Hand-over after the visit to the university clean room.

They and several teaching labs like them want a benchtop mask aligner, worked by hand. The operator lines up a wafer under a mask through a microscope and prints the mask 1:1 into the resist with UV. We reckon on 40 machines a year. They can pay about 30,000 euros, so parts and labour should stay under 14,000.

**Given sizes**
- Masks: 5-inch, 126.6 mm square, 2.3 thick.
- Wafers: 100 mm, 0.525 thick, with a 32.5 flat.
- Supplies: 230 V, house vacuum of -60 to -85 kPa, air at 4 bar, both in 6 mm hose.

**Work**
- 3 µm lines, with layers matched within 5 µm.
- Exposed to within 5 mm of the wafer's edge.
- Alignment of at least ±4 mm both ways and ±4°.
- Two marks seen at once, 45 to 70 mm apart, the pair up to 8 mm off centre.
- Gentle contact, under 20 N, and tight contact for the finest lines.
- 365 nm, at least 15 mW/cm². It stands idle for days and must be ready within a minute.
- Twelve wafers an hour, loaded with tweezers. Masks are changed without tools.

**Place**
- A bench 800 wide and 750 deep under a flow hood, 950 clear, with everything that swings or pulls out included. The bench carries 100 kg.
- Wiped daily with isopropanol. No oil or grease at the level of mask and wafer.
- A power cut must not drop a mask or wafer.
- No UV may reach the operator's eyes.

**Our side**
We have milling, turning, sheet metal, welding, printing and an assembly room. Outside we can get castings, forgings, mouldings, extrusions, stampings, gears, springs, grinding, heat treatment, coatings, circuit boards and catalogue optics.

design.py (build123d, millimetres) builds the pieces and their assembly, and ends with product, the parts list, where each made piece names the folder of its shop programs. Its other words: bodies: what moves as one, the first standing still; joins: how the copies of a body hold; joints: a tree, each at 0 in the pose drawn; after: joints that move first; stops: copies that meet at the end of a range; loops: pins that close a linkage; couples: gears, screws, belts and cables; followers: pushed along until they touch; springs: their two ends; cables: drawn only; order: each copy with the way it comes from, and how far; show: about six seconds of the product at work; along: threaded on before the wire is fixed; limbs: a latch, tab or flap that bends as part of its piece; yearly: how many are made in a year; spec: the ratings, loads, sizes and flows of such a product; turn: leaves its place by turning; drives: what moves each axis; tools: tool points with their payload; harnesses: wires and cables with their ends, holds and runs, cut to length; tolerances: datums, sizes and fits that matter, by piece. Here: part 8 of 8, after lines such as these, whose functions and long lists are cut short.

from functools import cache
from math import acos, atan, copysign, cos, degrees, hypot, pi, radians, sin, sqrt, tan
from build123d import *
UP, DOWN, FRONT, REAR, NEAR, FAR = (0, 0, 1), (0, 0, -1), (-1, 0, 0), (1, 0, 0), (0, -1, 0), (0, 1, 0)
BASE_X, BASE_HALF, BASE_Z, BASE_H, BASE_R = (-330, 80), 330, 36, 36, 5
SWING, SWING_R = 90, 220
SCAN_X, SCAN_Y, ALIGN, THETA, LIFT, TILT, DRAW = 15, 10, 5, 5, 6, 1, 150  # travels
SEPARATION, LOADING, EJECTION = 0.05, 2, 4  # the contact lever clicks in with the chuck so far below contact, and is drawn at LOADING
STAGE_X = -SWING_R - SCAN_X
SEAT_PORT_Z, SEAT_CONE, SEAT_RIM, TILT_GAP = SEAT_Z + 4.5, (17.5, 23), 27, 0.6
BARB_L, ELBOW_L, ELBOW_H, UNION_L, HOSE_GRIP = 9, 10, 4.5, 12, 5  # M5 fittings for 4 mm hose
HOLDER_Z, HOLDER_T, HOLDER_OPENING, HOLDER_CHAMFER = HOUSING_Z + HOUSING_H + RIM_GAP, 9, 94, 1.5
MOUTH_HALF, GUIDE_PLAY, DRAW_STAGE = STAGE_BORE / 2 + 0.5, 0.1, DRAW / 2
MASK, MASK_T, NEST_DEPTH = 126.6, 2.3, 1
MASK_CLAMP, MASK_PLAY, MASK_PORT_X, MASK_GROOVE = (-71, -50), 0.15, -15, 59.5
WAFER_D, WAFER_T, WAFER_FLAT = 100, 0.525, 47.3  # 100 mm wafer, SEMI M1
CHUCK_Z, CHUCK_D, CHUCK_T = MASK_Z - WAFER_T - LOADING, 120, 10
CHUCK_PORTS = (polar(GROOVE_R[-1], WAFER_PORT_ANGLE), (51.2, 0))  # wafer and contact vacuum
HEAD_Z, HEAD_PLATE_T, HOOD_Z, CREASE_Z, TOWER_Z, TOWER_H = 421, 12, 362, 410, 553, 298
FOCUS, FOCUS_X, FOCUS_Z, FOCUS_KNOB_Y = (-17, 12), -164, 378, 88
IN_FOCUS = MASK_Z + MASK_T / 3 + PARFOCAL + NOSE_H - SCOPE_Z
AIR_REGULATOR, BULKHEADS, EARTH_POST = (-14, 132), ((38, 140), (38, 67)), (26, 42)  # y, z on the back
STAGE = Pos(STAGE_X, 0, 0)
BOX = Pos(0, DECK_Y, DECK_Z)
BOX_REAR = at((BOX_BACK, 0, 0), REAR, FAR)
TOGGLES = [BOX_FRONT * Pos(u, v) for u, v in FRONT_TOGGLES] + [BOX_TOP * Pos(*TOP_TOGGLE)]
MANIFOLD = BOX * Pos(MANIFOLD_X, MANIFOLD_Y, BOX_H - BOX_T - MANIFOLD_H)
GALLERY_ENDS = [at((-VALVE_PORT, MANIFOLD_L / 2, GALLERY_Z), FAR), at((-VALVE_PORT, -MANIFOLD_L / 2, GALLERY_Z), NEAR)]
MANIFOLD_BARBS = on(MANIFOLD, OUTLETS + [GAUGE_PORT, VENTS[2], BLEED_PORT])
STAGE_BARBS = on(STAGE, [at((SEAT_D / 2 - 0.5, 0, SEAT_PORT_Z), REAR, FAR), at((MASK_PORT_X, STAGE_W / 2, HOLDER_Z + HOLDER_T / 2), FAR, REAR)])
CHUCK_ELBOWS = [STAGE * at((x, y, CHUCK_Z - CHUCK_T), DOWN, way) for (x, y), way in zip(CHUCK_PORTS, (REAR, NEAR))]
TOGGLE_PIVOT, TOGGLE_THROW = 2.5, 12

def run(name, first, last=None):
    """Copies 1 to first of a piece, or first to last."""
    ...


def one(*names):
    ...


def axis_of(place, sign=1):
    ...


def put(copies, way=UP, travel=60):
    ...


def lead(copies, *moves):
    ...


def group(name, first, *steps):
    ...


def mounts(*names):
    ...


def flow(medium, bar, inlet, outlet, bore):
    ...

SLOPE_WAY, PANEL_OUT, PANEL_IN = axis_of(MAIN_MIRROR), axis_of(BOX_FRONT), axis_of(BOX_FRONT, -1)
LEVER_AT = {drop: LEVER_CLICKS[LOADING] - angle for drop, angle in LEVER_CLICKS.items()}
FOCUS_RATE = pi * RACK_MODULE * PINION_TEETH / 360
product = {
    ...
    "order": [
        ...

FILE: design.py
        group("box", "Box shell-1", put("Left box end-1", FAR), put(run("Box end stud", 2), REAR), put(run("Clinch nut", 5, 6), PANEL_IN, 10), put(run("Hose union", 4), FAR), put(run("Hose union nut", 4), NEAR),
              put(mounts("inlet", "corner", "sockets", "rear"), FRONT), put(mounts("end", "panel", "side", "feed"), NEAR), put(mounts("upper", "lower", "toggles", "hoses"), PANEL_IN),
              put(["Bulkhead-1", "Bulkhead collet-1"], REAR), put(["Bulkhead-2", "Bulkhead collet-2"], REAR), put(run("Bulkhead nut", 2), FRONT, 20),
              *[put([f"{name}-{k}" for name in ("Gauge", "Gauge dial", "Gauge pointer", "Gauge window")]) for k in (1, 2)], put(run("Gauge screw", 6)), put(run("Gauge nut", 6), DOWN),
              put("@valves", DOWN, 180), put(run("Manifold screw", 4)),
              put(one("Contact gauge", "Contact gauge dial", "Contact gauge pointer", "Contact gauge window"), PANEL_OUT), put(run("Gauge screw", 7, 9), PANEL_OUT), lead(run("Gauge nut", 7, 8), [8 * v for v in PANEL_IN], (0, -100, 0)), lead("Gauge nut-9", [8 * v for v in PANEL_IN], (0, 0, -30), (40, 0, 0), (0, 0, -120)),
              *[put([f"Toggle switch-{k}", f"Toggle lever-{k}"], axis_of(place, -1), 30) for k, place in enumerate(TOGGLES, 1)], put(run("Toggle nut", 3), PANEL_OUT), put("Toggle nut-4"),
              put(one("Mains inlet", "Socket", "Pedal socket"), REAR), put(run("Socket screw", 12), REAR), put(run("Socket nut", 12), FRONT, 15),
              lead("Air regulator-1", (-35, 0, 0), (0, 0, -160)), put("Air regulator nut-1", REAR), put("Earth stud-1", REAR), put("Earth nut-1", REAR), put("Earth nut-2", FRONT, 30),
              put(one("Fuse holder", "Expose button", "Bleed valve", "Stop button"), PANEL_OUT), put(run("Panel nut", 2) + one("Stop button nut"), PANEL_IN, 35), put("Panel nut-3", PANEL_IN, 25), put(one("Timer", "Mains switch"), PANEL_OUT, 80),
              put("Fuse boot-1", PANEL_IN, 25), put("Earth nut-3", FRONT, 30), put("Earth lock nut-1", FRONT, 30)),
        lead("@box", (0, 0, 50), (0, -280, 0)), put(run("Shell screw", 2), PANEL_OUT, 20), put(run("Shell screw", 3, 4), REAR),
        # Shell and chassis are wired together through the open end, which the supply's terminals and the chassis stud face
        put("Earth lock nut-2", UP, 15), lead("Right box end-1", (-5, 0, 0), (0, -60, 0)), put(run("Cover lock washer", 14, 15), PANEL_OUT, 20), put(run("Box end screw", 2), PANEL_OUT, 20),
        put(one("Mains plug", "Signal plug", "Pedal plug"), REAR), put("Earth lock nut-3", REAR),
    ],
    "show": [
        {"move": {"drawer runner": DRAW_STAGE, "mask drawer": DRAW_STAGE, "contact lever": LEVER_AT[EJECTION], "focus knob": 110}, "seconds": 0.7},
        {"move": {"drawer runner": 0, "mask drawer": 0, "wafer switch": 2 * TOGGLE_THROW, "mask switch": 2 * TOGGLE_THROW, "scan lock": 60}, "seconds": 0.7},
        {"move": {"scan x": SCAN_X, "scan y": -SCAN_Y, "contact lever": LEVER_AT[SEPARATION], "lift knob": -180, "focus knob": round(IN_FOCUS / FOCUS_RATE), "left objective": 12, "right objective": 12, "right focus": 90}, "seconds": 0.9},
        {"move": {"scan y": 0, "lift knob": 0, "scan lock": -100, "ball lock switch": 2 * TOGGLE_THROW, "x micrometer": 1440, "y micrometer": -1440, "theta micrometer": 1440}, "seconds": 0.8},
        {"move": {"contact lever": LEVER_AT[0], "contact switch": 2 * TOGGLE_THROW}, "seconds": 0.3},
        {"move": {"swing": -SWING, "fan": 1800}, "seconds": 1.3},
        {"light": True, "seconds": 0.8},
        {"move": {"swing": 0, "fan": 3600}, "seconds": 1.1},
    ],
    "spec": {
        "grams": 80000,
        "size": [None, 2 * BASE_HALF, TOWER_Z + TOWER_H],
        "volts": 230, "watts": 120, "wafer": WAFER_D, "bar": 4, "range_c": [18, 28],
        "mates": [["Wafer chuck-1", "wafer chuck 100", [STAGE_X, 0, CHUCK_Z], list(UP)], ["Mask holder-1", "mask nest 126.6", [STAGE_X, 0, HOLDER_Z + NEST_DEPTH], list(DOWN)]],
        "work": [{"drive": "lift knob", "by": "finger", "out": "lift", "travel": LIFT, "newtons": 20},
                 {"drive": "contact lever", "by": "finger", "out": "lift", "travel": EJECTION, "newtons": 20},
                 {"drive": "focus knob", "by": "hand", "out": "focus", "travel": FOCUS[1] - FOCUS[0], "newtons": 5},
                 *[{"drive": f"{name} micrometer", "by": "finger", "out": f"align {name}", "travel": 2 * ALIGN, "newtons": 5} for name in "xy"]],
        "flows": [
            flow("vacuum", -0.8, BOX * BOX_REAR * Pos(*BULKHEADS[1], 10), STAGE * Pos(*CHUCK_PORTS[0], CHUCK_Z - 1), 1),
            flow("air", 0.14, BOX * BOX_REAR * Pos(*BULKHEADS[0], 10), STAGE * Pos(SEAT_CONE[0] + 1, 0, SEAT_PORT_Z), 1.5),  # 4 bar as far as the regulator
            flow("vacuum", -0.8, MANIFOLD * GALLERY_ENDS[0] * Pos(0, 0, 13), MANIFOLD_BARBS[4] * Pos(0, 0, BARB_L - 1), 1.5),
            flow("vacuum", -0.8, CHUCK_ELBOWS[0] * Pos(ELBOW_L - 1, 0, ELBOW_H), STAGE * Pos(*CHUCK_PORTS[0], CHUCK_Z - 1), 1),
            flow("vacuum", -0.8, CHUCK_ELBOWS[1] * Pos(ELBOW_L - 1, 0, ELBOW_H), STAGE * Pos(*CHUCK_PORTS[1], CHUCK_Z - 1), 1),
            flow("vacuum", -0.8, STAGE_BARBS[1] * Pos(0, 0, BARB_L - 1), STAGE * Pos(MASK_PORT_X, MASK_GROOVE, HOLDER_Z + 2.1), 1.5),
            flow("air", 0.14, STAGE_BARBS[0] * Pos(0, 0, BARB_L - 1), STAGE * Pos(SEAT_CONE[0] + 1, 0, SEAT_PORT_Z), 1.5),
        ],
    },
}
